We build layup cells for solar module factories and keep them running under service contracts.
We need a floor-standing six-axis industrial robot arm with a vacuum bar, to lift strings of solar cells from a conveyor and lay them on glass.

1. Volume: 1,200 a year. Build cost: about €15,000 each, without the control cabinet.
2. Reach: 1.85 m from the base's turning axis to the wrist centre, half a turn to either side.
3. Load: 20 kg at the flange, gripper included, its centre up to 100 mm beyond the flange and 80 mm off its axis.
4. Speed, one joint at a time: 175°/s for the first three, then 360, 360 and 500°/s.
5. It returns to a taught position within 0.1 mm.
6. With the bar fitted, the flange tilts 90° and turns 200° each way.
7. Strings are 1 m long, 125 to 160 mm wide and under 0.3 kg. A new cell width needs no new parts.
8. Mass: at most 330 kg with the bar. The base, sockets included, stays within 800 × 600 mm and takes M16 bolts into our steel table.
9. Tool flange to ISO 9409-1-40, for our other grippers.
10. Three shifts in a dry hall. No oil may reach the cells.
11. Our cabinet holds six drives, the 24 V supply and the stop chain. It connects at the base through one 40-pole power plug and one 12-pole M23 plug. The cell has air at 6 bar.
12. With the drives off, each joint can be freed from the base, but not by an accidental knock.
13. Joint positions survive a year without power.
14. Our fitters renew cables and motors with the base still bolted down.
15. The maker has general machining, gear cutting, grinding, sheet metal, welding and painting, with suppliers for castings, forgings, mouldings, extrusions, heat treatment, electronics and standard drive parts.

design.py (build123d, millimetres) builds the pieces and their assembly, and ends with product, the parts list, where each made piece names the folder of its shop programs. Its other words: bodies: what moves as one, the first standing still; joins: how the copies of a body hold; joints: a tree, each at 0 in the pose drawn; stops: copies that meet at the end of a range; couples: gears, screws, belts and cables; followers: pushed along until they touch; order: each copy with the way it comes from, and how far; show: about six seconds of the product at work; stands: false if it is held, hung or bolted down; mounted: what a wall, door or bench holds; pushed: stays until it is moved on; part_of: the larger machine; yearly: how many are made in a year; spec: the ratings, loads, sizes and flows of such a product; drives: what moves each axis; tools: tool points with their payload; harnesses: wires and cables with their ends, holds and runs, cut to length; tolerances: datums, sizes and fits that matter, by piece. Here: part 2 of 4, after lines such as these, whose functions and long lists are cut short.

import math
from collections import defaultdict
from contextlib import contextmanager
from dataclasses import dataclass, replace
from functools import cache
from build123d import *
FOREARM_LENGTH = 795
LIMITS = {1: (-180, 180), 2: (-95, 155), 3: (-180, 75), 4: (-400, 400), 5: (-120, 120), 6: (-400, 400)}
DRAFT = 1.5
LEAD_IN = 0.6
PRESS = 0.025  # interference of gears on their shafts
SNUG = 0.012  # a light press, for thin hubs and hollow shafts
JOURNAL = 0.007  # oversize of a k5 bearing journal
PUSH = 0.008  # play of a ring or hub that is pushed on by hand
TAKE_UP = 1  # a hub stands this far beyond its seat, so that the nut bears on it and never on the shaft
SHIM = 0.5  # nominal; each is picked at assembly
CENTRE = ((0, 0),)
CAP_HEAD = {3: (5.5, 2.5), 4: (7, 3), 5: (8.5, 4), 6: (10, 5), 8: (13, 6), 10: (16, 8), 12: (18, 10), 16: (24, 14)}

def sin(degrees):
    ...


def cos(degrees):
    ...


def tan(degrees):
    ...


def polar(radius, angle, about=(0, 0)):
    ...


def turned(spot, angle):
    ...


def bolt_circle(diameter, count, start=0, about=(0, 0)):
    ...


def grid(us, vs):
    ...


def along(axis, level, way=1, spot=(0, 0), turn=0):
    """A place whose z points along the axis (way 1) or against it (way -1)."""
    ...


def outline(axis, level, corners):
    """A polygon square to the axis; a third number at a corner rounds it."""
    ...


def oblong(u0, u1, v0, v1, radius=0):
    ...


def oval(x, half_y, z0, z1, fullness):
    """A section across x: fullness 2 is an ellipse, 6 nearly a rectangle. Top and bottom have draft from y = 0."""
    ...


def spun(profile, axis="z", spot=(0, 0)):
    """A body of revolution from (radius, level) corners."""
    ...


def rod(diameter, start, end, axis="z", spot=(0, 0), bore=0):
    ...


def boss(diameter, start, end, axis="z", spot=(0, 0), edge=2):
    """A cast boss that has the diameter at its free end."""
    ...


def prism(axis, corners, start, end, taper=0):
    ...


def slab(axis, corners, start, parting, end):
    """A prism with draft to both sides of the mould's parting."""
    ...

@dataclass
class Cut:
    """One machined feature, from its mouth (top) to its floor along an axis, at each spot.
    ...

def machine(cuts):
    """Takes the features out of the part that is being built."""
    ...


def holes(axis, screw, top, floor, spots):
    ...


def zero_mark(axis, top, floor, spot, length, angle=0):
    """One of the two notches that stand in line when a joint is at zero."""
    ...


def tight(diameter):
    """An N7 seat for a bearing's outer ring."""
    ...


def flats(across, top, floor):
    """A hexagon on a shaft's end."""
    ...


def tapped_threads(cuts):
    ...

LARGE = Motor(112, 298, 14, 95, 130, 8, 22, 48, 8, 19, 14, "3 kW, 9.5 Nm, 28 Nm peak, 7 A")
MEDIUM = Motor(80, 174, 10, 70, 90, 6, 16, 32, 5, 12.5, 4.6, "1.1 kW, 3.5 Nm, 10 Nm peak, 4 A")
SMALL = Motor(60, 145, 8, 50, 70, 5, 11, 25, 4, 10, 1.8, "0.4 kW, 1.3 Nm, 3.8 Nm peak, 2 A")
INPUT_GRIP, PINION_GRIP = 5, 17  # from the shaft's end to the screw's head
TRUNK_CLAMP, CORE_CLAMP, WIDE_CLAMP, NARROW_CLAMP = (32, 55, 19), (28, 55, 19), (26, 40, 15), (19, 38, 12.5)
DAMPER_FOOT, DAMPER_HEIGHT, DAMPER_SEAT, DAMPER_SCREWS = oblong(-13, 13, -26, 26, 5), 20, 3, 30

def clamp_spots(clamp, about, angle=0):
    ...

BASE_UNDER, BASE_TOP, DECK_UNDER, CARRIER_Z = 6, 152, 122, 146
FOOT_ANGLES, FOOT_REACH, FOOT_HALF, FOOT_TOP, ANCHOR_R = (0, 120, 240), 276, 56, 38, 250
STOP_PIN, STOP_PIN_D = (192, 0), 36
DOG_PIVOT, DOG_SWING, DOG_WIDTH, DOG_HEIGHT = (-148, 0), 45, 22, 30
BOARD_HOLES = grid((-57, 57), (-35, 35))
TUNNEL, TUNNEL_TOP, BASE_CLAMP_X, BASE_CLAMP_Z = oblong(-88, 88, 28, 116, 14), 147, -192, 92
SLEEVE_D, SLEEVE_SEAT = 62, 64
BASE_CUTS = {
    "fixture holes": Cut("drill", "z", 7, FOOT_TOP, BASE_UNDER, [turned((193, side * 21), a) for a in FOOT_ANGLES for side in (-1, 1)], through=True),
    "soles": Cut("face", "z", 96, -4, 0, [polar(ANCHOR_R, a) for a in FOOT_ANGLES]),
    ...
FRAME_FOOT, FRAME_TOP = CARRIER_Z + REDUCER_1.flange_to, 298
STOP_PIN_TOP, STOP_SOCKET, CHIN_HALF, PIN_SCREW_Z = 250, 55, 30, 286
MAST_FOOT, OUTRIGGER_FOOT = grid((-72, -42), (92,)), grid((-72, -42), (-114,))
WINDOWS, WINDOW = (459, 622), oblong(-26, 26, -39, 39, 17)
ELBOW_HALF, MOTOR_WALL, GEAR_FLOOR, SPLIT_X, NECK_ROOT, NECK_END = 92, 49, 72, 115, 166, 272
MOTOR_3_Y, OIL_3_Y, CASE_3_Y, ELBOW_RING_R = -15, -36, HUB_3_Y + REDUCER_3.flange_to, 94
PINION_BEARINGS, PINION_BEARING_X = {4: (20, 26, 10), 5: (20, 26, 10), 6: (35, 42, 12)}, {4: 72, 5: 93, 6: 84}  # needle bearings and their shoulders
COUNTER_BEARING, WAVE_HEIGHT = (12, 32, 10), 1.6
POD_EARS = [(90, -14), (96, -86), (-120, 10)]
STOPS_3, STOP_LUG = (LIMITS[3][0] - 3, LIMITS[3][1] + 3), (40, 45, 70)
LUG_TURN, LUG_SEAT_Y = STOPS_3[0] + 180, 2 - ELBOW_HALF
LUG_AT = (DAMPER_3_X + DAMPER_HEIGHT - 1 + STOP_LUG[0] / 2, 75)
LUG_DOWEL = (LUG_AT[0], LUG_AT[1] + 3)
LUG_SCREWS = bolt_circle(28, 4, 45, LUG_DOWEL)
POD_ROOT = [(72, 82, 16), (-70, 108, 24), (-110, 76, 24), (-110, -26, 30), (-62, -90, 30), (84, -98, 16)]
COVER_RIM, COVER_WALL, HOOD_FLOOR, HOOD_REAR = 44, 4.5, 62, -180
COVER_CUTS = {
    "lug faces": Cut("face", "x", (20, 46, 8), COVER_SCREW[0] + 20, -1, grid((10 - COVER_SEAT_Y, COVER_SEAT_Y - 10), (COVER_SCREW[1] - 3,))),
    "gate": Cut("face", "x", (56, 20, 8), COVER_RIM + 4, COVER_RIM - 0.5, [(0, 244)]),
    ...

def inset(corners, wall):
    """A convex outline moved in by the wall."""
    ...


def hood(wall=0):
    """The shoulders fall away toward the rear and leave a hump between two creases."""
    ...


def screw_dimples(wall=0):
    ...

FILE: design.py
def cover_openings():
    """The cover is open toward the gear room, and below over the ring and motor of axis 3."""
    return [prism("z", [(COVER_RIM + 3.5, -140), (COVER_RIM, 0), (COVER_RIM + 3.5, 140), (120, 140), (120, -140)], 0, 300),
            prism("y", [(60, 0), (60, ELBOW_RING_R + 1), (-ELBOW_RING_R - 1, ELBOW_RING_R + 1, ELBOW_RING_R), (-ELBOW_RING_R - 1, 0)], -140, 1),
            prism("y", [(60, 0), (60, 84), (-92, 84, 12), (-104, 0)], 0, 140)]


@cache
def elbow_cover_skin():
    with BuildPart() as skin:
        add(hood())
        add(screw_dimples(), mode=Mode.SUBTRACT)
    return skin.part


@cache
def elbow_cover_room():
    with BuildPart() as room:
        add(hood(COVER_WALL))
        add(screw_dimples(COVER_WALL), mode=Mode.SUBTRACT)
        add(cover_openings())
    return room.part


def make_elbow_cover():
    with BuildPart() as cover:
        add(elbow_cover_skin())
        add(elbow_cover_room(), mode=Mode.SUBTRACT)
        machine(COVER_CUTS)
    return cover.part


# The pod over motor 3 is a piece of its own, which goes on from the side
POD_CREASE, POD_END = 138, 224
POD_TIP = [(40, 68, 12), (-60, 96, 20), (-86, 68, 20), (-86, 12, 26), (-38, -36, 26), (40, -56, 12)]
POD_SEAT_Y, POD_EAR_Y = ELBOW_HALF + 6, ELBOW_HALF + 7.5  # the ears are cast thicker, and milled where the screws bear
POD_CUTS = {
    "rim": Cut("face", "y", (280, 250, 16), ELBOW_HALF - 3, ELBOW_HALF),
    "ear holes": holes("y", 6, ELBOW_HALF, POD_EAR_Y, POD_EARS),
    "screw seats": Cut("back", "y", 40, POD_SEAT_Y, POD_SEAT_Y + 4, [(x + math.copysign(13.5, x), z) for x, z in POD_EARS]),
}


def pod(wall=0):
    def section(y, share):
        return outline("y", y, inset([tuple(a + (b - a) * share for a, b in zip(p, q)) for p, q in zip(POD_ROOT, POD_TIP)], wall))

    with BuildPart() as shape:
        loft([section(ELBOW_HALF - 2 - wall / 4, 0), section(POD_CREASE, 0.12), section(POD_END - wall, 1)], ruled=True)  # an upright skirt, and slopes beyond its crease
        fillet(shape.faces().sort_by(Axis.Y)[-1].edges(), 9 - wall)
    return shape.part


@cache
def motor_pod_skin():
    with BuildPart() as skin:
        add(pod())
        add([prism("y", oblong(x - 9 - 20 * (x > 0), x + 9 + 20 * (x < 0), z - 9, z + 9, 8), ELBOW_HALF - 2, POD_EAR_Y, DRAFT) for x, z in POD_EARS])
    return skin.part


def motor_pod_room():
    with BuildPart() as room:
        add(pod(COVER_WALL))
        add(prism("y", inset(POD_ROOT, 2), ELBOW_HALF - 1.6, ELBOW_HALF - 27, 2 * DRAFT))
    return room.part


def make_motor_pod():
    with BuildPart() as cover:
        add(motor_pod_skin())
        add(motor_pod_room(), mode=Mode.SUBTRACT)
        machine(POD_CUTS)
    return cover.part


# ---------------------------------------------------------------- forearm
FOREARM_REAR, SPINDLE_FACE, WRIST_JOINT = 274, 290, -160
FOREARM_FRONT = FOREARM_LENGTH + WRIST_JOINT
SPINDLE_FLANGE, SPINDLE_SCREWS = 120, bolt_circle(100, 8, 22.5)
WRIST_SCREWS, WRIST_SCREW_X = grid((-28, 28), (-48, 48)), FOREARM_FRONT - 15
WRIST_DOWELS = grid((0,), (-52, 52))
HOSE_FLAT_X, HOSE_FLAT_Z = 548, 42
TUBE_BEARING = (25, 37, 7)
TUBE_SEAL, INNER_SEAL, SEAL_DEPTH = (27, 35, 7), (10, 14, 3), 15  # they part the oil of elbow and wrist from the dry forearm
FOREARM_CUTS = {
    "rear face": Cut("face", "x", 170, FOREARM_REAR - 6, FOREARM_REAR, cored=70),
    "spindle seat": Cut("seat", "x", SPINDLE_FLANGE, FOREARM_REAR, SPINDLE_FACE, cored=70),
    "spindle threads": Cut("tap", "x", 8, SPINDLE_FACE, SPINDLE_FACE + 15, SPINDLE_SCREWS),
    "zero mark": zero_mark("x", FOREARM_REAR, FOREARM_REAR + 4, (0, -81), 12, 90),
    "front face": Cut("face", "x", 140, FOREARM_FRONT + 6, FOREARM_FRONT),
    "shaft bearing seat": Cut("seat", "x", tight(TUBE_BEARING[1]), FOREARM_FRONT, FOREARM_FRONT - TUBE_BEARING[2]),
    "shaft seal seat": Cut("seat", "x", TUBE_SEAL[1], FOREARM_FRONT - TUBE_BEARING[2], FOREARM_FRONT - SEAL_DEPTH),
    "dowel holes": Cut("ream", "x", 6, FOREARM_FRONT, FOREARM_FRONT - 8, WRIST_DOWELS),
    "wrist holes": holes("x", 8, FOREARM_FRONT, WRIST_SCREW_X - 1, WRIST_SCREWS),
    "upper screw pockets": Cut("pocket", "z", (56, 24, 4.5), 66, 40.5, grid((WRIST_SCREW_X - 28,), (-30, 30))),
    "hose flat": Cut("face", "z", (20, 84, 6), 51, HOSE_FLAT_Z, [(HOSE_FLAT_X, 0)]),
    "hose threads": Cut("tap", "z", 6, HOSE_FLAT_Z, HOSE_FLAT_Z - 10, clamp_spots(NARROW_CLAMP, (HOSE_FLAT_X, 0), 90)),
    "lower screw pockets": Cut("pocket", "z", (56, 24, 4.5), -66, -40.5, grid((WRIST_SCREW_X - 28,), (-30, 30))),
}


@cache
def forearm_skin():
    with BuildPart() as skin:
        add(spun([(0, FOREARM_REAR - 6), (80, FOREARM_REAR - 6), (80, 296, 12), (51, 322, 22), (48.5, 480), (47, 566, 70),
                  (65, 612, 30), (65, FOREARM_FRONT + 6), (0, FOREARM_FRONT + 6)], "x"))
        add(slab("y", oblong(FOREARM_REAR - 5, FOREARM_FRONT + 4.5, -100, 100), -90, 0, 90), mode=Mode.INTERSECT)
        for side in (-1, 1):  # the flat flanks
            add(prism("z", [(335, side * 56), (365, side * 45, 40), (535, side * 44, 40), (570, side * 54)], -60, 60), mode=Mode.SUBTRACT)
        add(slab("y", oblong(FOREARM_REAR + 1, 296, -85, -70, 3), -8, 0, 8))  # carries the zero mark
    return skin.part


@cache
def forearm_room():
    """The way of the two drive shafts"""
    with BuildPart() as room:
        add(spun([(0, 220), (38, 220), (37, 525, 40), (28, 560, 40), (28, 613, 6), (15.5, 613), (15.5, 680), (0, 680)], "x"))
    return room.part


def make_forearm():
    with BuildPart() as forearm:
        add(forearm_skin())
        add(forearm_room(), mode=Mode.SUBTRACT)
        machine(FOREARM_CUTS)
    return forearm.part


# ---------------------------------------------------------------- wrist fork, covers and tilt housing
HEAD_R, HEAD_REAR, FORK_FACE, FORK_GAP = 77, -90, 54, 32
WRIST_COVER_SCREWS = [polar(69, a) for a in (22, 67, 113, -22, -67, -113)] + grid((-78,), (-45, 0, 45))
# The inside of the wrist
PINION_ANGLE, TRUNNION_BEARING_Y = 24, 39
THRUST_BEARING, THRUST_X, HEAD_BEARING, HEAD_BEARING_X = (10, 30, 14), -98, (16, 22, 12), -77  # of a hypoid pinion, and their rear faces
# A thrust bearing stands out of its seat by as much as its shim is thick, so that its retainer always clamps it.
SPUR_FLOOR, PINION_SHOULDER = THRUST_X + SHIM, THRUST_X + THRUST_BEARING[2]
HYPOID_5, HYPOID_6 = polar(36, PINION_ANGLE), polar(36, 180 - PINION_ANGLE)
HYPOID_OFFSET = HYPOID_5[1]
RETAINER_HOLES = bolt_circle(39, 2, 90)
RETAINER_SCREWS = [(y + u, z + v) for y, z in (HYPOID_5, HYPOID_6) for u, v in RETAINER_HOLES]
# One oil room: a cross passage joins the spur gears to both wheels, and the open trunnion leads on to the bevel pair.
# The ports under the cheeks drain it; turned up by axis 4, one fills and the other vents.
OIL_PASSAGE, CHEEK_PORTS = (-56.5, -4), grid((0,), (-44, 44))
WRIST_PLUG, WRIST_PLUG_Y, WRIST_PAD_X = (-136, 30), 58, -118
FORK_CUTS = {
    "joint face": Cut("face", "x", 140, WRIST_JOINT - 6, WRIST_JOINT),
    "shaft room": Cut("pocket", "x", 46, WRIST_JOINT, SPUR_FLOOR - 8),
    "spur gear room": Cut("pocket", "x", (108, 51, 21), WRIST_JOINT, SPUR_FLOOR, [(0, HYPOID_OFFSET)]),
    "forearm threads": Cut("tap", "x", 8, WRIST_JOINT, WRIST_JOINT + 17, WRIST_SCREWS),
    "dowel slots": Cut("pocket", "x", (6, 7, 3), WRIST_JOINT, WRIST_JOINT + 9, WRIST_DOWELS),  # sliding the wrist down sets the play of both spur pairs
    "pinion bearing seats": Cut("seat", "x", THRUST_BEARING[1] + PUSH, SPUR_FLOOR, PINION_SHOULDER + SHIM, [HYPOID_5, HYPOID_6]),
    "needle bearing seats": Cut("ream", "x", HEAD_BEARING[1], PINION_SHOULDER, HEAD_BEARING_X + HEAD_BEARING[2], [HYPOID_5, HYPOID_6]),
    "pinion head rooms": Cut("drill", "x", 18, PINION_SHOULDER, -42, [HYPOID_5, HYPOID_6]),
    "retainer threads": Cut("tap", "x", 5, SPUR_FLOOR, SPUR_FLOOR + 12, RETAINER_SCREWS),
    "cheek ports": Cut("tap", "z", 10, -HEAD_R - 1, -60, CHEEK_PORTS, fine=1, through=True),
    "zero mark": zero_mark("x", HEAD_R + 2, HEAD_R - 1.5, (-FORK_GAP - 4, 0), 12),
    **{f"{hand} {name}": cut for hand, s in (("left", 1), ("right", -1)) for name, cut in {
        "cover face": Cut("face", "y", (190, 200, 16), s * 66, s * FORK_FACE, [(HEAD_REAR + 94.5, 0)]),
        "wheel room": Cut("pocket", "y", 123, s * FORK_FACE, s * 38, island=82),
        "oil passage": Cut("drill", "y", 8, s * 38, s * 2, [OIL_PASSAGE], through=True),
        "bearing seat": Cut("seat", "y", tight(72), s * FORK_FACE, s * TRUNNION_BEARING_Y),
        "seal seat": Cut("seat", "y", 62, s * TRUNNION_BEARING_Y, s * (FORK_GAP - 1)),
        "cover threads": Cut("tap", "y", 5, s * FORK_FACE, s * (FORK_FACE - 12), WRIST_COVER_SCREWS),
        "equipment threads": Cut("tap", "y", 6, s * 68, s * 60, grid((WRIST_PAD_X,), (-13, 13))),
        "port face": Cut("sink", "y", 19, s * 66, s * WRIST_PLUG_Y, [WRIST_PLUG]),
        "oil port": Cut("tap", "y", 10, s * WRIST_PLUG_Y, s * 40, [WRIST_PLUG], fine=1, through=True)}.items()},
}


def head_outline(less=0):
    """The wrist's side: a round nose that tapers toward the forearm."""
    r, slope = HEAD_R - less, 8
    front, rear = r / tan(45 - slope / 2), (r + (HEAD_REAR + less) * sin(slope)) / cos(slope)
    return [(HEAD_REAR + less, -rear, 12), (r, -front, r - 0.5), (r, front, r - 0.5), (HEAD_REAR + less, rear, 12)]


@cache
def wrist_fork_skin():
    with BuildPart() as skin:
        loft([oval(x, y, -z, z, n) for x, y, z, n in ((WRIST_JOINT - 5, 65, 65, 2), (-145, 65, 64, 2.3), (-115, 64, 62, 3.4), (-84, 63, 63, 5))])
        add(slab("y", oblong(WRIST_JOINT - 4.5, 0, -100, 100), -90, 0, 90), mode=Mode.INTERSECT)
        add(slab("y", head_outline(-1.4), -FORK_FACE - 3, 0, FORK_FACE + 3))
        add([prism("y", oblong(WRIST_PAD_X - 11, WRIST_PAD_X + 11, -24, 24, 8), side * 56, side * 68, 4 * DRAFT) for side in (-1, 1)])
    return skin.part


@cache
def wrist_fork_room():
    """The gap in which the tilt housing swings, and the spur gears' room."""
    swing = LIMITS[5][1] + 2
    with BuildPart() as room:
        add(prism("y", [(0, 0), polar(125, -swing), (110, -125 * sin(swing)), (110, 125 * sin(swing)), polar(125, swing)], -FORK_GAP, FORK_GAP))
        add([Rot(0, side * swing, 0) * prism("x", oblong(-FORK_GAP, FORK_GAP, -FORK_GAP, FORK_GAP, 31), 0, 120) for side in (-1, 1)])
        add(spun([(0, -FORK_GAP), (33, -FORK_GAP), (46, -12, 20), (46, 12, 20), (33, FORK_GAP), (0, FORK_GAP)], "y"))
        add(prism("x", oblong(-51, 51, HYPOID_OFFSET - 22.5, HYPOID_OFFSET + 22.5, 18), WRIST_JOINT - 60, SPUR_FLOOR - 3))
        add([boss(28, SPUR_FLOOR - 12, OIL_PASSAGE[0] + 4.5, "x", edge=8), rod(40, WRIST_JOINT - 50, SPUR_FLOOR - 11, "x")])
    return room.part


def make_wrist_fork():
    with BuildPart() as fork:
        add(wrist_fork_skin())
        add(wrist_fork_room(), mode=Mode.SUBTRACT)
        machine(FORK_CUTS)
    return fork.part


WRIST_COVER_SEAT, WRIST_COVER_CROWN = 6, 20
WRIST_COVER_CUTS = {
    "joint face": Cut("face", "y", (200, 190, 16), -3, 0, [(-6, 0)]),
    "screw seats": Cut("sink", "y", 18, 18, WRIST_COVER_SEAT, WRIST_COVER_SCREWS),
    "screw holes": holes("y", 5, WRIST_COVER_SEAT, 0, WRIST_COVER_SCREWS),
    "centre mark": Cut("sink", "y", 26, WRIST_COVER_CROWN + 1, WRIST_COVER_CROWN - 1.6),
}


@cache
def wrist_cover_skin():
    with BuildPart() as skin:
        add(prism("y", head_outline(), -2, 11, 2 * DRAFT))
        fillet(skin.edges().group_by(Axis.Y)[-1], 4)
        add(spun([(0, 8), (69, 8), (46, WRIST_COVER_CROWN, 40), (0, WRIST_COVER_CROWN)], "y"))
    return skin.part


def wrist_cover_room():
    return spun([(0, -22), (61.5, -22), (62.5, -2), (62, 1), (44, 14, 20), (0, 14)], "y")


def make_wrist_cover():
    with BuildPart() as cover:
        add(wrist_cover_skin())
        add(wrist_cover_room(), mode=Mode.SUBTRACT)
        machine(WRIST_COVER_CUTS)
    return cover.part


TILT_R, TILT_NOSE, TRUNNION_D = 30, 73, 50
TRUNNION_SEAL, CAGE_ROOM = (TRUNNION_D, 62, 5), 3  # a taper bearing's cage stands out behind its outer ring, and the seal is set clear of it
TRUNNION_SCREWS = [polar(20, side * a) for a in (60, 90, 135) for side in (-1, 1)]  # their tips stay in the wall, clear of the bevel wheel
TRUNNION_DOWELS = [polar(20, side * 112.5) for side in (-1, 1)]  # they carry the torque of axis 5
# Housing and trunnion are screwed together in a jig, reamed through for their dowels, and kept as a pair. The hypoid wheel sits on spring pins, which give to its holes.
TILT_CUTS = {
    "nose": Cut("face", "x", 70, TILT_NOSE + 4, TILT_NOSE),
    "front seat": Cut("seat", "x", tight(47), TILT_NOSE, 51, cored=38),
    "axis 5 mark": zero_mark("x", TILT_NOSE, TILT_NOSE - 2, (-TILT_R, 0), 8),
    "axis 6 mark": zero_mark("x", TILT_NOSE, TILT_NOSE - 2, (0, -TILT_R), 8, 90),
    "tail": Cut("face", "x", 70, -TILT_R - 4, -TILT_R),
    "gear room": Cut("seat", "x", 52, -TILT_R, 30, cored=38),
    "rear seat": Cut("seat", "x", tight(47), 30, 46, cored=38),
    **{f"{hand} {name}": cut for hand, s in (("left", 1), ("right", -1)) for name, cut in {
        "trunnion face": Cut("face", "y", 64, s * (TILT_R + 3), s * TILT_R),
        "trunnion pilot": Cut("seat", "y", 32, s * TILT_R, s * 18),
        "trunnion threads": Cut("tap", "y", 4, s * TILT_R, s * 13, TRUNNION_SCREWS, through=True)}.items()},
    "dowel holes": Cut("ream", "y", 5, TILT_R, TILT_R - 5, TRUNNION_DOWELS, jigged=True),
}


@cache
def tilt_housing_skin():
    with BuildPart() as skin:
        add(spun([(0, -TILT_R - 7), (TILT_R - 0.2, -TILT_R - 2), (TILT_R - 0.2, TILT_NOSE + 2), (0, TILT_NOSE + 7)], "x"))
        add(spun([(0, -TILT_R - 2), (26, -TILT_R - 2), (27.5, 0), (26, TILT_R + 2), (0, TILT_R + 2)], "y"))
    return skin.part


@cache
def tilt_housing_room():
    with BuildPart() as room:
        add([rod(40, -60, 105, "x"), rod(26, -55, 55, "y")])
    return room.part


def make_tilt_housing():
    with BuildPart() as housing:
        add(tilt_housing_skin())
        add(tilt_housing_room(), mode=Mode.SUBTRACT)
        machine(TILT_CUTS)
    return housing.part


# ---------------------------------------------------------------- turned pieces and gears
# Their flanks bear 830 MPa for good and 1300 at a peak; the spindle wheel's see 720 and 1220, the others' 560 and 800 at most.
# Thinning of the teeth: two wheels run with 0.05 of backlash, a wheel and a pinion with 0.065, of which the pinion's quench takes 0.01.
TEMPERED, QUENCHED, LAPPED = 0.025, 0.04, 0.005


@dataclass
class Teeth:
    module: float
    count: int
    start: float
    end: float
    shift: float = 0
    backlash: float = 0.05

    @property
    def tip(self):
        return self.module * (self.count + 2 + 2 * self.shift)

    def half_angle(self, radius):
        """Half a tooth's thickness at a radius, in degrees."""
        base = self.module * self.count / 2 * cos(20)
        involute = lambda a: math.tan(a) - a
        pitch = (math.pi / 2 + 2 * self.shift * tan(20) - self.backlash / self.module) / self.count
        return math.degrees(pitch + involute(math.radians(20)) - involute(math.acos(min(base / radius, 1))))

    def gaps(self):
        """All that the hob takes from the blank."""
        tip, base = self.tip / 2 + 0.05, self.module * self.count / 2 * cos(20)
        root = self.tip / 2 - 2.25 * self.module
        foot = max(root, base)
        spot = lambda k, side, r: Vector(*polar(r, 360 * k / self.count + side * self.half_angle(r)), self.start)
        edges = []
        for k in range(self.count):
            for side in (-1, 1):
                edges.append(Edge.make_three_point_arc(*(spot(k, side, r) for r in (foot, 0.6 * foot + 0.4 * tip, tip))))
                if foot > root:
                    edges.append(Edge.make_line(spot(k, side, root), spot(k, side, foot)))
            edges += [Edge.make_line(spot(k, -1, tip), spot(k, 1, tip)), Edge.make_line(spot(k, 1, root), spot(k + 1, -1, root))]
        rim = Wire.make_circle(tip + 1, Plane.XY.offset(self.start))
        return Solid.extrude(Face(rim, Wire.combine(edges)), (0, 0, self.end - self.start))


@dataclass
class Key:
    """A parallel key at a level of a shaft, on its +x side."""

    width: float
    length: float
    shaft: float
    level: float = 0

    @property
    def floor(self):
        return self.shaft / 2 - 0.6 * self.width

    @property
    def roof(self):
        return self.floor + self.width + 0.2

    def seat(self):
        return Cut("pocket", "x", (self.width, self.length, self.width / 2), self.shaft / 2 + 0.1, self.floor, [(0, self.level)])

    def way(self, start, end):
        return prism("z", oblong(0, self.roof, -self.width / 2, self.width / 2), start, end)


@dataclass
class Round:
    """A turned piece along z from 0: (diameter, length) steps outside and inside; a third number is a thread's pitch."""

    outside: list
    bore: list = ()
    teeth: Teeth = None
    keyway: Key = None
    cuts: dict = None
    chamfer: float = 0.4

    @property
    def length(self):
        return sum(step[1] for step in self.outside)

    @property
    def keyway_end(self):
        """A blind keyway stops short of the bore's floor, which leaves room for the chips."""
        return sum(length if d else -4 for d, length in self.bore)

    def spans(self, steps):
        starts = [sum(step[1] for step in steps[:k]) for k in range(len(steps))]
        return [(step[0], start, start + step[1], *step[2:]) for step, start in zip(steps, starts)]

    def necks(self):
        spans = self.spans(self.outside)
        return [b for a, b, c in zip(spans, spans[1:], spans[2:]) if a[0] > b[0] < c[0]]

    def contour(self, inside=False):
        """(radius, level) corners; a free edge has a lead-in, but not where it bounds a neck."""
        spans, out, corners = self.spans(self.bore if inside else self.outside), -1 if inside else 1, []
        for k, (d, start, end, *pitch) in enumerate(spans):
            for level, way, near in ((start, 1, k - 1), (end, -1, k + 1)):
                beside = spans[near] if 0 <= near < len(spans) else None
                rise = out * (d - beside[0]) / 2 if beside else math.inf
                edge = 0 if rise <= 0 or not d or beside in self.necks() or (beside and not beside[0]) else min(rise, 0.6 * pitch[0] if pitch else self.chamfer)
                edge = rise if edge and rise < 0.6 else edge  # a step too low for a face is all lead-in
                corners += [(d / 2 - out * edge, level), (d / 2, level + way * max(edge, 0.3))][::way] if edge else [(d / 2, level)]
        return [c for c, before in zip(corners, [(-1, -1)] + corners) if math.dist(c, before) > 1e-6]

    def threads(self):
        male = [{"male": True, "d": s[0], "pitch": s[3], "from": [0, 0, s[1]], "to": [0, 0, s[2]]} for s in self.spans(self.outside) if len(s) > 3]
        return male + tapped_threads(self.cuts or {})


def turn(piece):
    inside = piece.contour(True) or [(0, 0), (0, piece.length)]
    with BuildPart() as part:
        with BuildSketch(Plane.XZ):
            Polygon(*piece.contour(), *inside[::-1], align=None)
        revolve(axis=Axis.Z)
        if piece.teeth:
            add(piece.teeth.gaps(), mode=Mode.SUBTRACT)
        if piece.keyway:
            add(piece.keyway.way(0, piece.keyway_end), mode=Mode.SUBTRACT)
        machine(piece.cuts or {})
    return part.part


def wheel(count, width, bore, key, hub=(), front_hub=()):
    """A spur wheel of module 1, with the steps of its hub behind or ahead of the teeth."""
    start = sum(step[1] for step in hub)
    teeth = Teeth(1, count, start, start + width, 0, TEMPERED)
    outside = [*hub, (teeth.tip, width), *front_hub]
    return Round(outside, [(bore, sum(step[1] for step in outside))], teeth, key)


def pinion(number, count, hub, run_out):
    """A wrist motor's pinion: a keyed hub that runs in a needle bearing, the hob's run-out, and teeth that pass that bearing."""
    teeth = Teeth(1, count, hub + run_out, hub + run_out + 12, 0, QUENCHED)
    seat = MOTOR_WALL + SMALL.shaft_length - PINION_X
    cuts = {"screw seat": Cut("sink", "z", 8, teeth.end, seat + PINION_GRIP), "screw hole": holes("z", SMALL.end_screw, seat + PINION_GRIP, seat, CENTRE)}
    return Round([(PINION_BEARINGS[number][0], hub), (teeth.tip - 5, run_out), (teeth.tip - 0.2, 12)], [(SMALL.shaft + PUSH, seat), (0, teeth.end - seat)], teeth, SMALL_KEY, cuts)


# Axis 1
SLEEVE_Z, INPUT_TUBE_Z, CENTRE_WHEEL_Z = DECK_UNDER - 4, 175, 251
LARGE_KEY, MEDIUM_KEY, CENTRE_KEY = Key(6, 32, LARGE.shaft, 29), Key(5, 20, MEDIUM.shaft, 20), Key(6, 16, 80, 87)
SET_SCREW_Z = 30
SLEEVE_BORE = 54
CABLE_SLEEVE = Round([(68, 4), (SLEEVE_SEAT + 0.05, 24), (SLEEVE_D, 10), (SLEEVE_D - 3, 2.8), (SLEEVE_D, 143.2)], [(SLEEVE_BORE, 184)], chamfer=1)
GUIDE_BUSH = Round([(SLEEVE_BORE + 0.1, 14), (SLEEVE_D - 1, 4)], [(48, 18)], chamfer=1.5)  # lines each mouth of the sleeve
CENTRE_WHEEL = Round([(192, 18), (87, 4)], [(80, 22)], Teeth(2, 94, 0, 18), CENTRE_KEY)
PINION_1 = Round([(56, 20), (36, 20)], [(LARGE.shaft + PRESS, 40)], Teeth(2, 26, 0, 20), LARGE_KEY,
                 {"set screw thread": Cut("tap", "x", 6, -18, -10, [(0, SET_SCREW_Z)], through=True)})
STOP_PIN_LENGTH = 89
# The pin bears the drive's peak torque; in a crash it bends before the reducer breaks, and is renewed.
PIN_GROOVE, PIN_NECK = 9, STOP_PIN_D - 4
PIN_SHANK = STOP_PIN_LENGTH + PIN_SCREW_Z - STOP_PIN_TOP - PIN_GROOVE / 2
STOP_PIN_BODY = Round([(STOP_PIN_D - 0.05, PIN_SHANK), (PIN_NECK, PIN_GROOVE), (STOP_PIN_D - 0.05, STOP_PIN_LENGTH + STOP_SOCKET - PIN_SHANK - PIN_GROOVE)], chamfer=1)

# Gear room of axes 4, 5 and 6
PINION_X, SPINDLE_X, SPINDLE_WHEEL_X, TUBE_X, INNER_X = 56, 124, 127, 110, 96
TUBE_SEAT, TUBE_D, TUBE_SOCKET = 24, 28, 29
SMALL_KEY, COUNTER_KEY, SPINDLE_KEY = Key(4, 12, SMALL.shaft, 14), Key(4, 16, 12, 20), Key(6, 14, 60, 20.5)
TUBE_KEYS, INNER_KEYS = [Key(4, 10, TUBE_SEAT, z) for z in (6.5, 556.5)], [Key(3, 8, 10, z) for z in (6, 584)]
PINION_4, PINION_5, PINION_6 = pinion(4, 18, 17, 10), pinion(5, 18, 45, 10), pinion(6, 31, 29, 12)
COUNTERSHAFT = Round([(12 + JOURNAL, 32), (15, 32), (20.75, 22), (15, 4), (12 - PUSH, COUNTER_BEARING[2])], teeth=Teeth(1.25, 14, 64, 86, 0.3, QUENCHED), cuts={"keyseat": COUNTER_KEY.seat()})
COUNTER_WHEEL = wheel(126, 10, 12 - PRESS, COUNTER_KEY, [(19, 1), (26, 11)])
SPINDLE_WHEEL = Round([(151.75, 20), (72, 5)], [(84, 8), (60 + JOURNAL - SNUG, 17)], Teeth(1.25, 120, 0, 20, -0.3, TEMPERED), SPINDLE_KEY)
TUBE_WHEEL = wheel(108, 10, TUBE_SEAT - SNUG, TUBE_KEYS[0], [(36, 2)])
INNER_WHEEL = wheel(95, 10, 10 - PRESS, INNER_KEYS[0], [(22, 2)])
# The nut pushes wheel and rear cone along the spindle until the two taper bearings drag with 2 Nm.
SPINDLE = Round([(55, 8 + TAKE_UP, 2), (52, 3), (60 + JOURNAL, 125 - TAKE_UP), (70, 14), (SPINDLE_FLANGE - 0.12, 16)],
                [(tight(TUBE_BEARING[1]), TUBE_BEARING[2]), (TUBE_SEAL[1], SEAL_DEPTH - TUBE_BEARING[2]), (TUBE_D + 3, SPINDLE_FACE - SPINDLE_X - SEAL_DEPTH)], chamfer=0.5, cuts={
    "screw seats": Cut("sink", "z", 14, 150, 158, SPINDLE_SCREWS), "screw holes": holes("z", 8, 166, 158, SPINDLE_SCREWS), "keyseat": SPINDLE_KEY.seat()})
TUBE_SHAFT = Round([(TUBE_SEAT, 12), (TUBE_BEARING[0] + JOURNAL, 9), (TUBE_SEAL[0], 12), (TUBE_D, 473), (TUBE_SEAL[0], 12), (TUBE_BEARING[0] + JOURNAL, 33), (TUBE_SEAT, 12)],
                   [(14, TUBE_SOCKET), (12, 505), (14, TUBE_SOCKET)], chamfer=0.3, cuts={"rear keyseat": TUBE_KEYS[0].seat(), "front keyseat": TUBE_KEYS[1].seat()})
INNER_SHAFT = Round([(10, 601)], cuts={"rear keyseat": INNER_KEYS[0].seat(), "front keyseat": INNER_KEYS[1].seat()})

# Wrist
TUBE_SPUR_X, SPUR_5_X, SPUR_6_X, FLANGE_SHAFT_X = -134, -133, -120, 13
BEVEL_SHOULDER, CROSS_BEARING, CROSS_END = 23, 45, 61.5
HYPOID_RATIO = 10
DRIVE_HEX = 12
HEX_BORE = bolt_circle((DRIVE_HEX - PRESS) / cos(30), 6)
WRIST_SPUR = wheel(36, 10, 10 - PRESS, INNER_KEYS[1], front_hub=[(18, THRUST_X - SPUR_6_X - 10)])
TUBE_SPUR = wheel(36, 12, TUBE_SEAT - SNUG, TUBE_KEYS[1])
SHORT_SPACER = Round([(16, SPUR_6_X - SPUR_5_X)], [(10.2, SPUR_6_X - SPUR_5_X)], chamfer=0.3)
TRUNNION = Round([(31.97, 3), (TRUNNION_D + JOURNAL, 24 + SHIM), (57, 3 - SHIM)], [(tight(28), 28), (25, 2)], cuts={
    "screw seats": Cut("sink", "z", 7.5, 30, 25, TRUNNION_SCREWS), "screw holes": holes("z", 4, 25, 3, TRUNNION_SCREWS),
    "dowel holes": Cut("ream", "z", 5, 30, 3, TRUNNION_DOWELS, through=True)})
# Tool flange of ISO 9409-1-40, with the dowel hole between two of its four M6; the adapter's screws take 9 Nm
TOOL_SCREWS, TOOL_DOWEL = bolt_circle(40, 4, 45), (0, 20)

FLANGE_SHAFT = Round([(14.5, 10), (25, 6, 1.5), (22.7, 3), (25 + JOURNAL, 34), (32, 8), (50, 11)], cuts={
    "centring bore": Cut("seat", "z", 25, 72, 66), "tool threads": Cut("tap", "z", 6, 72, 61, TOOL_SCREWS, through=True),
    "dowel hole": Cut("ream", "z", 6, 72, 65, [TOOL_DOWEL]), **flats(DRIVE_HEX, 0, 10), "wheel thread": Cut("tap", "z", 8, 0, 13.5),
    "zero mark": zero_mark("y", -25.5, -24, (0, 65), 11, 90)})


def make_cable_sleeve():
    return turn(CABLE_SLEEVE)


def make_guide_bush():
    return turn(GUIDE_BUSH)


def make_centre_wheel():
    return turn(CENTRE_WHEEL)


def make_pinion_1():
    return turn(PINION_1)


def make_stop_pin():
    return turn(STOP_PIN_BODY)


def make_pinion_4():
    return turn(PINION_4)


def make_pinion_5():
    return turn(PINION_5)


def make_pinion_6():
    return turn(PINION_6)


def make_countershaft():
    return turn(COUNTERSHAFT)


def make_counter_wheel():
    return turn(COUNTER_WHEEL)


def make_spindle_wheel():
    return turn(SPINDLE_WHEEL)


def make_tube_wheel():
    return turn(TUBE_WHEEL)


def make_inner_wheel():
    return turn(INNER_WHEEL)


def make_spindle():
    return turn(SPINDLE)


def make_tube_shaft():
    return turn(TUBE_SHAFT)


def make_inner_shaft():
    return turn(INNER_SHAFT)


def make_wrist_spur():
    return turn(WRIST_SPUR)


def make_tube_spur():
    return turn(TUBE_SPUR)


def make_short_spacer():
    return turn(SHORT_SPACER)


def make_trunnion():
    return turn(TRUNNION)


def make_flange_shaft():
    return turn(FLANGE_SHAFT)


def make_stop_dog():
    with BuildPart() as dog:
        add(prism("z", oblong(-12, 74, -DOG_WIDTH / 2, DOG_WIDTH / 2), 0, DOG_HEIGHT))
        machine(DOG_CUTS)
    return dog.part


DOG_CUTS = {"pivot": Cut("ream", "z", 12, DOG_HEIGHT, 0, through=True)}


def make_damper():
    """Bonded to its steel plate, on which the screws bear. It gives 14 mm before a screw's head is met, and is renewed after a crash."""
    with BuildPart() as damper:
        add(prism("z", DAMPER_FOOT, DAMPER_SEAT, DAMPER_HEIGHT, 2 * DRAFT))
        add([spun([(0, DAMPER_SEAT), (5.7, DAMPER_SEAT), (6, DAMPER_HEIGHT), (0, DAMPER_HEIGHT)], "z", spot) for spot in bolt_circle(DAMPER_SCREWS, 2, 90)], mode=Mode.SUBTRACT)
    return damper.part


PLUG_HEAD, PLUG_LAP, PLUG_SKIRT, PLUG_WALL, PLUG_SQUEEZE = 3, 2.5, 10, 3.5, 0.8


def make_window_plug():
    """Shuts a window of the lower arm."""
    with BuildPart() as plug:
        add(prism("z", inset(WINDOW, -PLUG_LAP), 0, PLUG_HEAD))
        add(prism("z", inset(WINDOW, -PLUG_SQUEEZE), PLUG_HEAD, PLUG_HEAD + PLUG_SKIRT, 4 * DRAFT))
        add(prism("z", inset(WINDOW, PLUG_WALL), PLUG_HEAD + PLUG_SKIRT, PLUG_HEAD, DRAFT), mode=Mode.SUBTRACT)
    return plug.part


# The rear stop of axis 2: two dampers on a block, which the lower arm's flank meets just past its range
STOP_BLOCK_AT, STOP_BLOCK = (-57, -141), (55, 74, 12)
REAR_DAMPERS = grid((-14, 14), (-10,))
BLOCK_SCREWS = [(x - STOP_BLOCK_AT[0], y - STOP_BLOCK_AT[1]) for x, y in OUTRIGGER_FOOT]
BLOCK_CUTS = {
    "screw seats": Cut("sink", "z", 11, STOP_BLOCK[2], 5, BLOCK_SCREWS),
    "screw holes": holes("z", 6, 5, 0, BLOCK_SCREWS),
    "damper threads": Cut("tap", "z", 6, STOP_BLOCK[2], 0, [spot for about in REAR_DAMPERS for spot in bolt_circle(DAMPER_SCREWS, 2, 90, about)], through=True),
}


def make_stop_block():
    with BuildPart() as block:
        with BuildSketch():
            Rectangle(*STOP_BLOCK[:2])
        extrude(amount=STOP_BLOCK[2])
        machine(BLOCK_CUTS)
    return block.part


LUG_WEDGE = STOPS_3[1] - LUG_TURN
LUG_FACE = LUG_AT[0] - STOP_LUG[0] / 2
LUG_CUTS = {
    "front face": Cut("face", "y", (24, 80, 12), LUG_SEAT_Y - STOP_LUG[2], LUG_SEAT_Y - 14, [turned((LUG_FACE - 12, -80), LUG_WEDGE)], angle=LUG_WEDGE),
    "edge": Cut("face", "y", (24, 50, 12), LUG_SEAT_Y - STOP_LUG[2], LUG_SEAT_Y - 14, [polar(85, LUG_WEDGE / 2)], angle=LUG_WEDGE / 2),
    "screw seats": Cut("sink", "y", 14, LUG_SEAT_Y - STOP_LUG[2], LUG_SEAT_Y - 54, LUG_SCREWS),
    "screw holes": holes("y", 8, LUG_SEAT_Y - 54, LUG_SEAT_Y, LUG_SCREWS),
    "dowel hole": Cut("ream", "y", 10, LUG_SEAT_Y, LUG_SEAT_Y - 16, [LUG_DOWEL]),
}
LUG_CUTS |= {f"{name} at the foot": replace(LUG_CUTS[name], top=LUG_SEAT_Y, floor=LUG_SEAT_Y - 15) for name in ("front face", "edge")}


def make_stop_lug():
    with BuildPart() as lug:
        with BuildSketch(Plane.XZ.offset(-LUG_SEAT_Y)), Locations(LUG_AT):
            Rectangle(*STOP_LUG[:2])
        extrude(amount=STOP_LUG[2])
        machine(LUG_CUTS)
    return lug.part


# ---------------------------------------------------------------- sheet pieces
@dataclass
class Sheet:
    """A flat outline with holes (diameter, spots), windows and tapped holes; at y = fold it may bend up square."""

    thickness: float
    corners: list
    holes: list = ()
    windows: list = ()
    tapped: list = ()
    fold: float = None
    disc: float = 0

    @property
    def allowance(self):
        return math.pi / 2 * 1.38 * self.thickness


def cut_sheet(piece):
    t = piece.thickness
    with BuildPart() as flat:
        with BuildSketch():
            if piece.disc:
                Circle(piece.disc / 2)
            else:
                add(outline("z", 0, piece.corners))
            for window in piece.windows:
                add(outline("z", 0, window), mode=Mode.SUBTRACT)
            for diameter, spots in (*piece.holes, *piece.tapped):
                with Locations(*spots):
                    Circle(diameter / 2, mode=Mode.SUBTRACT)
        extrude(amount=t)
    if piece.fold is None:
        return flat.part
    leg = flat.part.split(Plane.XZ.offset(-piece.fold - piece.allowance), Keep.BOTTOM)
    hinge = Axis((0, piece.fold, 2 * t), (1, 0, 0))
    with BuildPart() as bent:
        add(flat.part.split(Plane.XZ.offset(-piece.fold), Keep.TOP))
        revolve(bent.faces().sort_by(Axis.Y)[-1], hinge, 90)
        add((Pos(0, -piece.allowance, 0) * leg).rotate(hinge, 90))
    return bent.part


# The connector box and the cable brackets
GASKET, GASKET_SQUEEZED, PLATE, BRACKET, STOUT = 2, 1.7, 4, 4, 6
LID_HOLES, PANEL_HOLES = grid((-58, 0, 58), (-98, 98)), grid((-98, 98), (-66, 0, 66))
POWER_AT, SIGNAL_AT, BUTTON_V = (-24, 42), (60, 42), -38
POWER_SCREWS = grid((POWER_AT[0] - 51.5, POWER_AT[0] + 51.5), (POWER_AT[1] - 16, POWER_AT[1] + 16))  # size 16B bulkhead housing
SIGNAL_SCREWS = bolt_circle(35, 4, 45, SIGNAL_AT)  # M23 flange socket
BUTTONS = grid(range(-50, 51, 20), (BUTTON_V,))
BRAKE_BOARD_HOLES = grid((-66, 0, 66), (-20, 20))
BRAKE_POSTS = [(u, BUTTON_V + v) for u, v in BRAKE_BOARD_HOLES]
BOTTOM_PLATE = Sheet(2, [], [(6.6, BASE_CUTS["bottom plate threads"].spots), (12, bolt_circle(200, 3))], disc=320)  # what drips down the sleeve runs out
BULKHEAD_X = -176
BULKHEAD = Sheet(12, inset(TUNNEL, -2), [(CORE_CLAMP[0], [(0, BASE_CLAMP_Z - CORE_CLAMP[2])])])  # shuts the tunnel; the slit for the harness is left out
GUARD_SCREWS = grid((-68, 68), (BUTTON_V,))
BUTTON_GUARD = Sheet(STOUT, oblong(-77, 77, BUTTON_V - 14, BUTTON_V + 14, 6), [(4.5, GUARD_SCREWS), (14, BUTTONS)])  # the brake buttons lie sunk in it
BASE_LID = Sheet(PLATE, oblong(-80, 80, -108, 108, 10), [(6.6, LID_HOLES)])
LID_GASKET = Sheet(GASKET, BASE_LID.corners, BASE_LID.holes, [oblong(-64, 64, -88, 88, 12)])
CONNECTOR_PLATE = Sheet(PLATE, oblong(-108, 108, -89, 89, 10), [(6.6, PANEL_HOLES), (3.4, BRAKE_POSTS), (8, BUTTONS), (21, [SIGNAL_AT])],
                        [oblong(POWER_AT[0] - 41, POWER_AT[0] + 41, POWER_AT[1] - 17.5, POWER_AT[1] + 17.5, 2)], [(4, POWER_SCREWS + GUARD_SCREWS), (3, SIGNAL_SCREWS)])
PANEL_GASKET = Sheet(GASKET, CONNECTOR_PLATE.corners, [(6.6, PANEL_HOLES)], [oblong(-88, 88, -74, 74, 12)])
MAST_CLAMP = Vector(-26, 34, 455)  # where the clamp's foot lies on the mast
MAST_FOLD = -MAST_CLAMP.Y - 2 * STOUT
MAST_HOLES = MAST_FOLD + math.pi / 2 * 1.38 * STOUT + MAST_CLAMP.Z - FRAME_TOP - 2 * STOUT
CABLE_MAST = Sheet(STOUT, [(-8, -104, 6), (84, -104, 6), (84, -70, 6), (60, -60, 6), (60, MAST_HOLES + 12, 6), (-8, MAST_HOLES + 12, 6)],
                   [(6.6, [(-x, -y) for x, y in MAST_FOOT])], tapped=[(6, clamp_spots(TRUNK_CLAMP, (-MAST_CLAMP.X, MAST_HOLES)))], fold=MAST_FOLD)
OUTRIGGER_CLAMPS = grid((2,), (-136, -222))
OUTRIGGER = Sheet(STOUT, [(-85, -102, 6), (-85, -182, 10), (-32, -236, 6), (34, -236, 6), (34, -124, 6), (-14, -124, 6), (-26, -102, 6)],
                  [(6.6, OUTRIGGER_FOOT)], tapped=[(6, [spot for about in OUTRIGGER_CLAMPS for spot in clamp_spots(WIDE_CLAMP, about)])])
ANGLE_REACH = 56  # from the foot's underside to the clamp
ANGLE_HOLES = math.pi / 2 * 1.38 * BRACKET + ANGLE_REACH - 2 * BRACKET
ANGLE_FOOT = grid((-32, -16, 16, 32), (-18,))
ANGLE_SIDE = [(41, -28, 6), (41, -8, 6), (30, -8, 3), (30, ANGLE_HOLES + 11, 6)]
ANGLE_SLOTS = [oblong(side * (NARROW_CLAMP[1] / 2 - 3.3), side * (WIDE_CLAMP[1] / 2 + 3.3), ANGLE_HOLES - 3.3, ANGLE_HOLES + 3.3, 3.3) for side in (-1, 1)]
CABLE_ANGLE = Sheet(BRACKET, ANGLE_SIDE + [(-x, y, r) for x, y, r in ANGLE_SIDE[::-1]], [(6.6, ANGLE_FOOT)], ANGLE_SLOTS, fold=0)
RETAINER = Sheet(STOUT, oblong(-20, 20, -25, 25, 19.5), [(5.5, RETAINER_HOLES), (24, CENTRE)])  # bears on a thrust bearing's outer ring alone; its screws take 3 Nm
DAMPER_PLATE = Sheet(DAMPER_SEAT, DAMPER_FOOT, [(6.6, bolt_circle(DAMPER_SCREWS, 2, 90))])
BOARD, POST = 1.6, 10
MEASUREMENT_BOARD = Sheet(BOARD, oblong(-62, 62, -40, 40, 3), [(3.2, BOARD_HOLES)])
BRAKE_BOARD = Sheet(BOARD, oblong(-72, 72, -26, 26, 3), [(3.2, BRAKE_BOARD_HOLES)])

# ---------------------------------------------------------------- vacuum bar
ADAPTER, ADAPTER_HUB, POST_LENGTH, SADDLE = 22, 8, 170, 10
ADAPTER_SEAT = -15
POSTS = grid((-24, 24), (-37, 37))
BAR_W, BAR_H, BAR_LENGTH, BAR_WALL, SLOT_LIP = 30, 50, 990, 5, 2
BAR_TOP = -ADAPTER - POST_LENGTH - SADDLE
BAR_Z = BAR_TOP - BAR_H / 2
CROSS_ARMS, CUP_X = [137 * (k - 3.5) for k in range(8)], 58
SADDLE_NUTS, NUT_HOLES = (-78, 78), (-6, 6)
PORT_Y = [y + math.copysign(45, y if abs(y) < 100 else -y) for y in CROSS_ARMS]
CAP_SCREWS = grid((-11.5, 11.5), (-20.5, 20.5))
EJECTOR_X, SHELF_SCREWS = 71, grid((20,), (-12, 12))
EJECTOR_SCREWS = grid((EJECTOR_X - 14, EJECTOR_X + 14), (0,))
ADAPTER_SCREWS = [(v, u) for u, v in TOOL_SCREWS]
ADAPTER_CUTS = {
    "flange face": Cut("face", "z", 116, 4, 0, island=24.96),
    "plate": Cut("face", "z", 116, 0, -ADAPTER_HUB, island=54),
    "post screw seats": Cut("sink", "z", 11, -ADAPTER_HUB, ADAPTER_SEAT, POSTS),
    "post holes": holes("z", 6, ADAPTER_SEAT, -ADAPTER, POSTS),
    "dowel hole": Cut("ream", "z", 6, 0, -10, [TOOL_DOWEL[::-1]]),
    "flange screw seats": Cut("sink", "z", 11, -ADAPTER, ADAPTER_SEAT, ADAPTER_SCREWS),
    "flange holes": holes("z", 6, ADAPTER_SEAT, 0, ADAPTER_SCREWS),
}
SADDLE_CLAMP, CLAMP_POST = (-22, -72), 70
SADDLE_CUTS = {
    "clamp post threads": Cut("tap", "z", 6, SADDLE, 0, clamp_spots(NARROW_CLAMP, SADDLE_CLAMP, 90), through=True),
    "post holes": holes("z", 6, SADDLE, 0, POSTS),
    "bar holes": holes("z", 5, SADDLE, 0, [(0, y + d) for y in SADDLE_NUTS for d in NUT_HOLES]),
    "shelf threads": Cut("tap", "z", 5, SADDLE, 0, SHELF_SCREWS, through=True),
}
BAR_CUTS = {
    "front ports": Cut("tap", "x", 5, BAR_W / 2, BAR_W / 2 - BAR_WALL, grid(PORT_Y, (6,)), through=True),
    "supply port": Cut("tap", "x", 10, BAR_W / 2, BAR_W / 2 - BAR_WALL, [(0, 4)], through=True, fine=1),
    "rear ports": Cut("tap", "x", 5, -BAR_W / 2, BAR_WALL - BAR_W / 2, grid(PORT_Y, (6,)), through=True),
    "left cap threads": Cut("tap", "y", 3, BAR_LENGTH / 2, BAR_LENGTH / 2 - 9, CAP_SCREWS),
    "right cap threads": Cut("tap", "y", 3, -BAR_LENGTH / 2, 9 - BAR_LENGTH / 2, CAP_SCREWS),
}
BAR_QUARTER = [(BAR_W / 2, BAR_H / 2), (4, BAR_H / 2), (4, BAR_H / 2 - SLOT_LIP), (8, BAR_H / 2 - SLOT_LIP), (8, BAR_H / 2 - 8)]
BAR_HALF = BAR_QUARTER + [(-x, z) for x, z in BAR_QUARTER[::-1]]
BAR_SECTION, BAR_CHAMBER = BAR_HALF + [(-x, -z) for x, z in BAR_HALF], oblong(BAR_WALL - BAR_W / 2, BAR_W / 2 - BAR_WALL, -14, 14)  # the chamber carries the vacuum
TOOL_POST = Round([(12, POST_LENGTH)], cuts={"lower thread": Cut("tap", "z", 6, 0, 15), "upper thread": Cut("tap", "z", 6, POST_LENGTH, POST_LENGTH - 15)})
STEM_SHOULDER = 21
CUP_STEM = Round([(10, 18, 1), (8.4, 3), (14, 22)], cuts={
    "air passage": Cut("drill", "z", 4.2, 43, 10), "hose thread": Cut("tap", "z", 5, 43, 36), "cup thread": Cut("tap", "z", 5, 0, 9)})
CROSS_ARM = Sheet(5, oblong(-98, 98, -16, 16, 12), [(5.5, grid((0,), NUT_HOLES))], [oblong(x - 30, x + 30, -5.15, 5.15, 5.15) for x in (-CUP_X, CUP_X)])
END_CAP = Sheet(3, oblong(-BAR_W / 2 - 1, BAR_W / 2 + 1, -BAR_H / 2, BAR_H / 2, 2), [(3.4, CAP_SCREWS)])
EJECTOR_SHELF = Sheet(5, oblong(10, 96, -22, 22, 4), [(5.5, SHELF_SCREWS + EJECTOR_SCREWS)])
ADAPTER_SIZE, SADDLE_SIZE = (64, 90), (64, 200)


def make_tool_adapter():
    with BuildPart() as adapter:
        with BuildSketch(Plane.XY.offset(-ADAPTER)):
            Rectangle(*ADAPTER_SIZE)
        extrude(amount=ADAPTER + 4)
        machine(ADAPTER_CUTS)
    return adapter.part


def make_bar_saddle():
    with BuildPart() as saddle:
        with BuildSketch():
            Rectangle(*SADDLE_SIZE)
        extrude(amount=SADDLE)
        machine(SADDLE_CUTS)
    return saddle.part


def make_vacuum_bar():
    with BuildPart() as bar:
        with BuildSketch(Plane.XZ):
            Polygon(*BAR_SECTION, align=None)
            Polygon(*BAR_CHAMBER, align=None, mode=Mode.SUBTRACT)
        extrude(amount=BAR_LENGTH / 2, both=True)
        machine(BAR_CUTS)
    return bar.part


def make_tool_post():
    return turn(TOOL_POST)


def make_cup_stem():
    return turn(CUP_STEM)


def make_bottom_plate():
    return cut_sheet(BOTTOM_PLATE)


def make_base_lid():
    return cut_sheet(BASE_LID)


def make_lid_gasket():
    return cut_sheet(LID_GASKET)


def make_connector_plate():
    return cut_sheet(CONNECTOR_PLATE)


def make_panel_gasket():
    return cut_sheet(PANEL_GASKET)


def make_button_guard():
    return cut_sheet(BUTTON_GUARD)


def make_bulkhead():
    return cut_sheet(BULKHEAD)


def make_cable_mast():
    return cut_sheet(CABLE_MAST)


def make_outrigger():
    return cut_sheet(OUTRIGGER)


def make_cable_angle():
    return cut_sheet(CABLE_ANGLE)


def make_measurement_board():
    return cut_sheet(MEASUREMENT_BOARD)


def make_brake_board():
    return cut_sheet(BRAKE_BOARD)


def make_cross_arm():
    return cut_sheet(CROSS_ARM)


def make_end_cap():
    return cut_sheet(END_CAP)


def make_ejector_shelf():
    return cut_sheet(EJECTOR_SHELF)


def make_damper_plate():
    return cut_sheet(DAMPER_PLATE)


def make_bearing_retainer():
    return cut_sheet(RETAINER)


# ---------------------------------------------------------------- bought parts
def one(*shapes, less=()):
    """A bought part from plain shapes."""
    with BuildPart() as part:
        add(list(shapes))
        if less:
            add(list(less), mode=Mode.SUBTRACT)
    return part.part


def hexagon(across, start, end):
    return prism("z", bolt_circle(across / cos(30), 6), start, end)


def cap_screw(size, length):
    head, key = CAP_HEAD[size]
    r, edge = size / 2, size / 10
    return one(spun([(0, -length), (r - edge, -length), (r, edge - length), (r, 0), (head / 2, 0), (head / 2, size - edge), (head / 2 - edge, size), (0, size)]),
               less=[hexagon(key, 0.45 * size, size)])


def damper_screw():
    return one(spun([(0, -12), (2.4, -12), (3, -11.4), (3, 0), (5.25, 0), (5.25, 0.5), (4.1, 2.4, 5), (2.1, 3.3), (0, 3.3)]), less=[hexagon(4, 1.2, 3.3)])


def earth_screw():
    return cap_screw(4, 10)


def foundation_bolt():
    """Its thread lies in the cell's table, below the floor"""
    return cap_screw(16, FOOT_TOP - 2)


def dowel(diameter, length):
    return turn(Round([(diameter, length)], chamfer=diameter / 10))


def spring_pin(diameter, length, wall=1, slit=0.6):
    """As it sits in its hole."""
    tube = turn(Round([(diameter, length)], chamfer=diameter / 10))
    return one(tube, less=[rod(diameter - 2 * wall, 0, length), prism("z", oblong(0, diameter, -slit / 2, slit / 2), 0, length)])


def diamond_pin(shank=6.012, head=5.98, length=16, land=1, waist=4.4):
    """Clocks a piece that a pilot or round pin centres. Its head bears on two lands, and is relieved along x, which is set toward that centre."""
    flank = [(land / 2, -head / 2), (waist / 2, 0), (land / 2, head / 2), (shank, head / 2), (shank, -head / 2)]
    return one(turn(Round([(shank, length / 2), (head, length / 2)], chamfer=LEAD_IN)), less=[Rot(0, 0, a) * prism("z", flank, length / 2, length) for a in (0, 180)])


def parallel_key(width, length):
    return one(prism("x", oblong(-width / 2, width / 2, -length / 2, length / 2, width / 2), 0, width))


def ball_ring(bore, outside, width, inner):
    """One ring of a ball bearing; the balls' track belongs to the inner one."""
    middle, ball = (bore + outside) / 4, min(0.15 * (outside - bore), 0.36 * width)
    track = lambda r: Pos(0, 0, width / 2) * Solid.make_torus(middle, r)
    if inner:
        return one(rod(2 * middle - 1.2 * ball, 0, width, bore=bore), track(ball))
    return one(rod(outside, 0, width, bore=2 * middle + 1.2 * ball), less=[track(ball + 0.04)])


def taper_ring(bore, outside, width, inner):
    """The outer ring's back lies at z = 0, the back of the inner ring with its rollers at z = width."""
    r, deep, cup = bore / 2, (outside - bore) / 2, 0.77 * width
    if inner:
        return one(spun([(r, 0), (r + 0.3 * deep, 0), (r + 0.3 * deep, 0.1 * cup), (r + 0.625 * deep - 0.04, 0.1 * cup), (r + 0.85 * deep - 0.04, cup),
                         (r + 0.5 * deep, 0.87 * width), (r + 0.5 * deep, width), (r, width)]))
    return one(spun([(r + 0.6 * deep, 0), (outside / 2, 0), (outside / 2, cup), (r + 0.85 * deep, cup)]))


def needle_bearing(bore, outside, width):
    """A drawn cup, which is oversize until it is pressed in."""
    return one(rod(outside + 0.04, 0, width, bore=bore + 0.04))


def lip_seal(bore, outside, width):
    """Its lip looks toward z = width."""
    r, rim, t = bore / 2, outside / 2, min(1, (outside - bore) / 10)
    return one(spun([(r + t, 0), (rim, 0), (rim, width), (rim - 1.5 * t, width), (rim - 1.5 * t, 1.5 * t), (r + 2.4 * t, 1.5 * t), (r + 2 * t, width - t), (r, width - t), (r, width - 2 * t)]))


def lock_nut(thread, outside, width):
    return one(rod(outside, 0, width, bore=thread), less=[Rot(0, 0, a) * prism("z", oblong(outside / 2 - 2.5, outside, -2.5, 2.5), 0, width) for a in range(0, 360, 90)])


def o_ring(bore, cord):
    return one(Solid.make_torus((bore + cord) / 2, cord / 2))


def shim(bore, outside):
    return one(rod(outside - 0.1, 0, SHIM, bore=bore + 0.1))


def wave_washer(outside=31.6, bore=26.4, sheet=0.4):
    """Three waves at their working height; free, they stand 3 mm high."""
    wave = (WAVE_HEIGHT - sheet) / 2
    rims = [Edge.make_spline([(*polar(d / 2, a), wave + wave * cos(3 * a)) for a in range(0, 360, 10)], periodic=True) for d in (bore, outside)]
    with BuildPart() as washer:
        extrude(Face.make_surface_from_curves(*rims), amount=sheet, dir=(0, 0, 1))
    return washer.part


def set_screw(size, length):
    r = size / 2
    return one(spun([(0, -length), (r - 1, -length), (r, 1 - length), (r, 0), (0, 0)]), less=[hexagon(r, -0.4 * length, 0)])


def wheel_screw():
    return one(spun([(0, -16), (3.2, -16), (4, -15.2), (4, -4.96), (8.96, 0), (0, 0)]), less=[hexagon(5, -3.5, 0)])


def clamp_nut():
    return one(hexagon(10, 0, 5.2), rod(9.4, 5.2, 7), less=[rod(6, 0, 7)])


def oil_plug():
    return one(rod(14, 0, 3), rod(10, -8, 0), less=[hexagon(5, -2, 3)])


def taper_plug():
    return one(rod(10, -8, 0), less=[hexagon(5, -4, 0)])


def motor_section(motor):
    """The square frame, fluted at its corners for the screws."""
    half, flute = motor.square / 2, motor.circle / 2 * cos(45) - CAP_HEAD[motor.screw][0] / 2 - 1.5
    corner = [(half, flute, 1.5), (flute, flute, 0.9 * motor.screw), (flute, half, 1.5)]
    return [(*turned(c, a), c[2]) for a in range(0, 360, 90) for c in corner]


def motor_case(m):
    half, length = m.square / 2, m.length
    grooves = [Rot(0, 0, a) * prism("z", oblong(half - 1, half + 1, v - 1.5, v + 1.5), -0.68 * length, -m.flange - 6)
               for a in range(0, 360, 90) for v in (-0.4 * half, 0, 0.4 * half)]
    return one(prism("z", oblong(-half, half, -half, half, 1.6 * m.screw), -m.flange, 0), prism("z", motor_section(m), -0.86 * length, -m.flange), rod(m.pilot, 0, 6),
               less=[rod(m.pilot + 1, 1.4, 4.6, bore=m.pilot - 4), *grooves, *holes("z", m.screw, 0, -m.flange, m.spots()).solids(),
                     spun([(0, 6), (m.shaft / 2 + 0.05, 6), (m.shaft / 2 + 0.05, -0.02 * length), (1.1 * m.shaft, -0.02 * length), (1.1 * m.shaft, -0.07 * length),
                           (0.84 * half, -0.07 * length), (0.84 * half, -0.6 * length), (1.1 * m.shaft, -0.6 * length), (1.1 * m.shaft, -0.65 * length),
                           (0.84 * half, -0.65 * length), (0.84 * half, -length), (0, -length)])])


def motor_stator(m):
    return one(rod(0.84 * m.square, -0.52 * m.length, -0.15 * m.length, bore=0.48 * m.square + 1), rod(0.76 * m.square, -0.58 * m.length, -0.09 * m.length, bore=0.54 * m.square))


def motor_rotor(m, key):
    return one(rod(m.shaft, -0.85 * m.length, m.shaft_length), rod(0.48 * m.square, -0.52 * m.length, -0.15 * m.length),
               rod(0.6 * m.square, -0.685 * m.length, -0.67 * m.length), rod(0.28 * m.square, -0.84 * m.length, -0.79 * m.length),
               less=[*key.seat().solids(), *m.shaft_cuts()["end thread"].solids()])


def motor_bearing(m):
    return one(rod(2.2 * m.shaft, 0, 0.05 * m.length, bore=m.shaft + 0.04))


def motor_brake(m):
    return one(rod(0.84 * m.square, -0.78 * m.length, -0.65 * m.length, bore=m.shaft + 3), less=[rod(0.64 * m.square, -0.685 * m.length - 0.15, -0.67 * m.length + 0.15)])


def motor_resolver(m):
    return one(rod(0.55 * m.square, -0.85 * m.length, -0.78 * m.length, bore=0.28 * m.square + 0.6))


GLAND_LEVEL, GLAND_REACH, OUTLET = -0.93 * LARGE.length, LARGE.square / 2 + 18, 13
SOCKETS, SOCKET_HEIGHT = {"motor": (17, 7, (-8, 8)), "resolver": (12, 12, (10, -10))}, 3  # thread, contacts and place


def motor_lid(m):
    with BuildPart() as lid:
        add(prism("z", motor_section(m), -m.length, -0.86 * m.length))
        chamfer(lid.edges().group_by(Axis.Z)[0], 1)
        if m is LARGE:  # two cable glands, and the heads of the lid's screws
            for side in (-1, 1):
                with Locations(along("x", m.square / 2, 1, (side * OUTLET, GLAND_LEVEL))):
                    add([hexagon(20, 0, 9), boss(15, 9, 18, edge=3)])
            add([boss(8, -m.length, -m.length - 2, "z", spot, 1) for spot in grid((-48, 48), (-28, 28))])
            add([boss(8, -m.square / 2, -m.square / 2 - 2, "x", (y, GLAND_LEVEL), 1) for y in (-28, 28)])
        else:  # sealed round sockets for power and resolver
            add([rod(thread + 3, -m.length, -m.length - SOCKET_HEIGHT, "z", spot) for thread, _, spot in SOCKETS.values()])
        add(rod(0.84 * m.square, 6 - m.length, 0), mode=Mode.SUBTRACT)
    return lid.part


ECCENTRIC, LOBES = 1.2, 39


def crank_circle(g):
    return (g.carrier + g.bore) / 2 - 3


def reducer_case(g):
    pins = [rod(0.035 * g.carrier, 0.35 * g.length, 0.61 * g.length, "z", spot) for spot in bolt_circle(g.carrier + 0.5, LOBES + 1)]
    return one(rod(g.body, 0.1 * g.length, 0.87 * g.length, bore=g.carrier + 0.1), rod(g.flange, g.flange_from, g.flange_to, bore=g.body - 2), *pins,
               less=[rod(g.body + 1, g.flange_to + 4.4, g.flange_to + 7.6, bore=g.body - 4), *holes("z", g.case_screw, g.flange_to, g.flange_from, g.case_spots()).solids(),
                     rod(6.02, g.flange_to - 9, g.flange_to, "z", g.case_dowel())])


def carrier_cuts(g):
    return {"output threads": Cut("tap", "z", g.out_screw, 0, round(0.3 * g.length), g.out_spots(), through=True)}
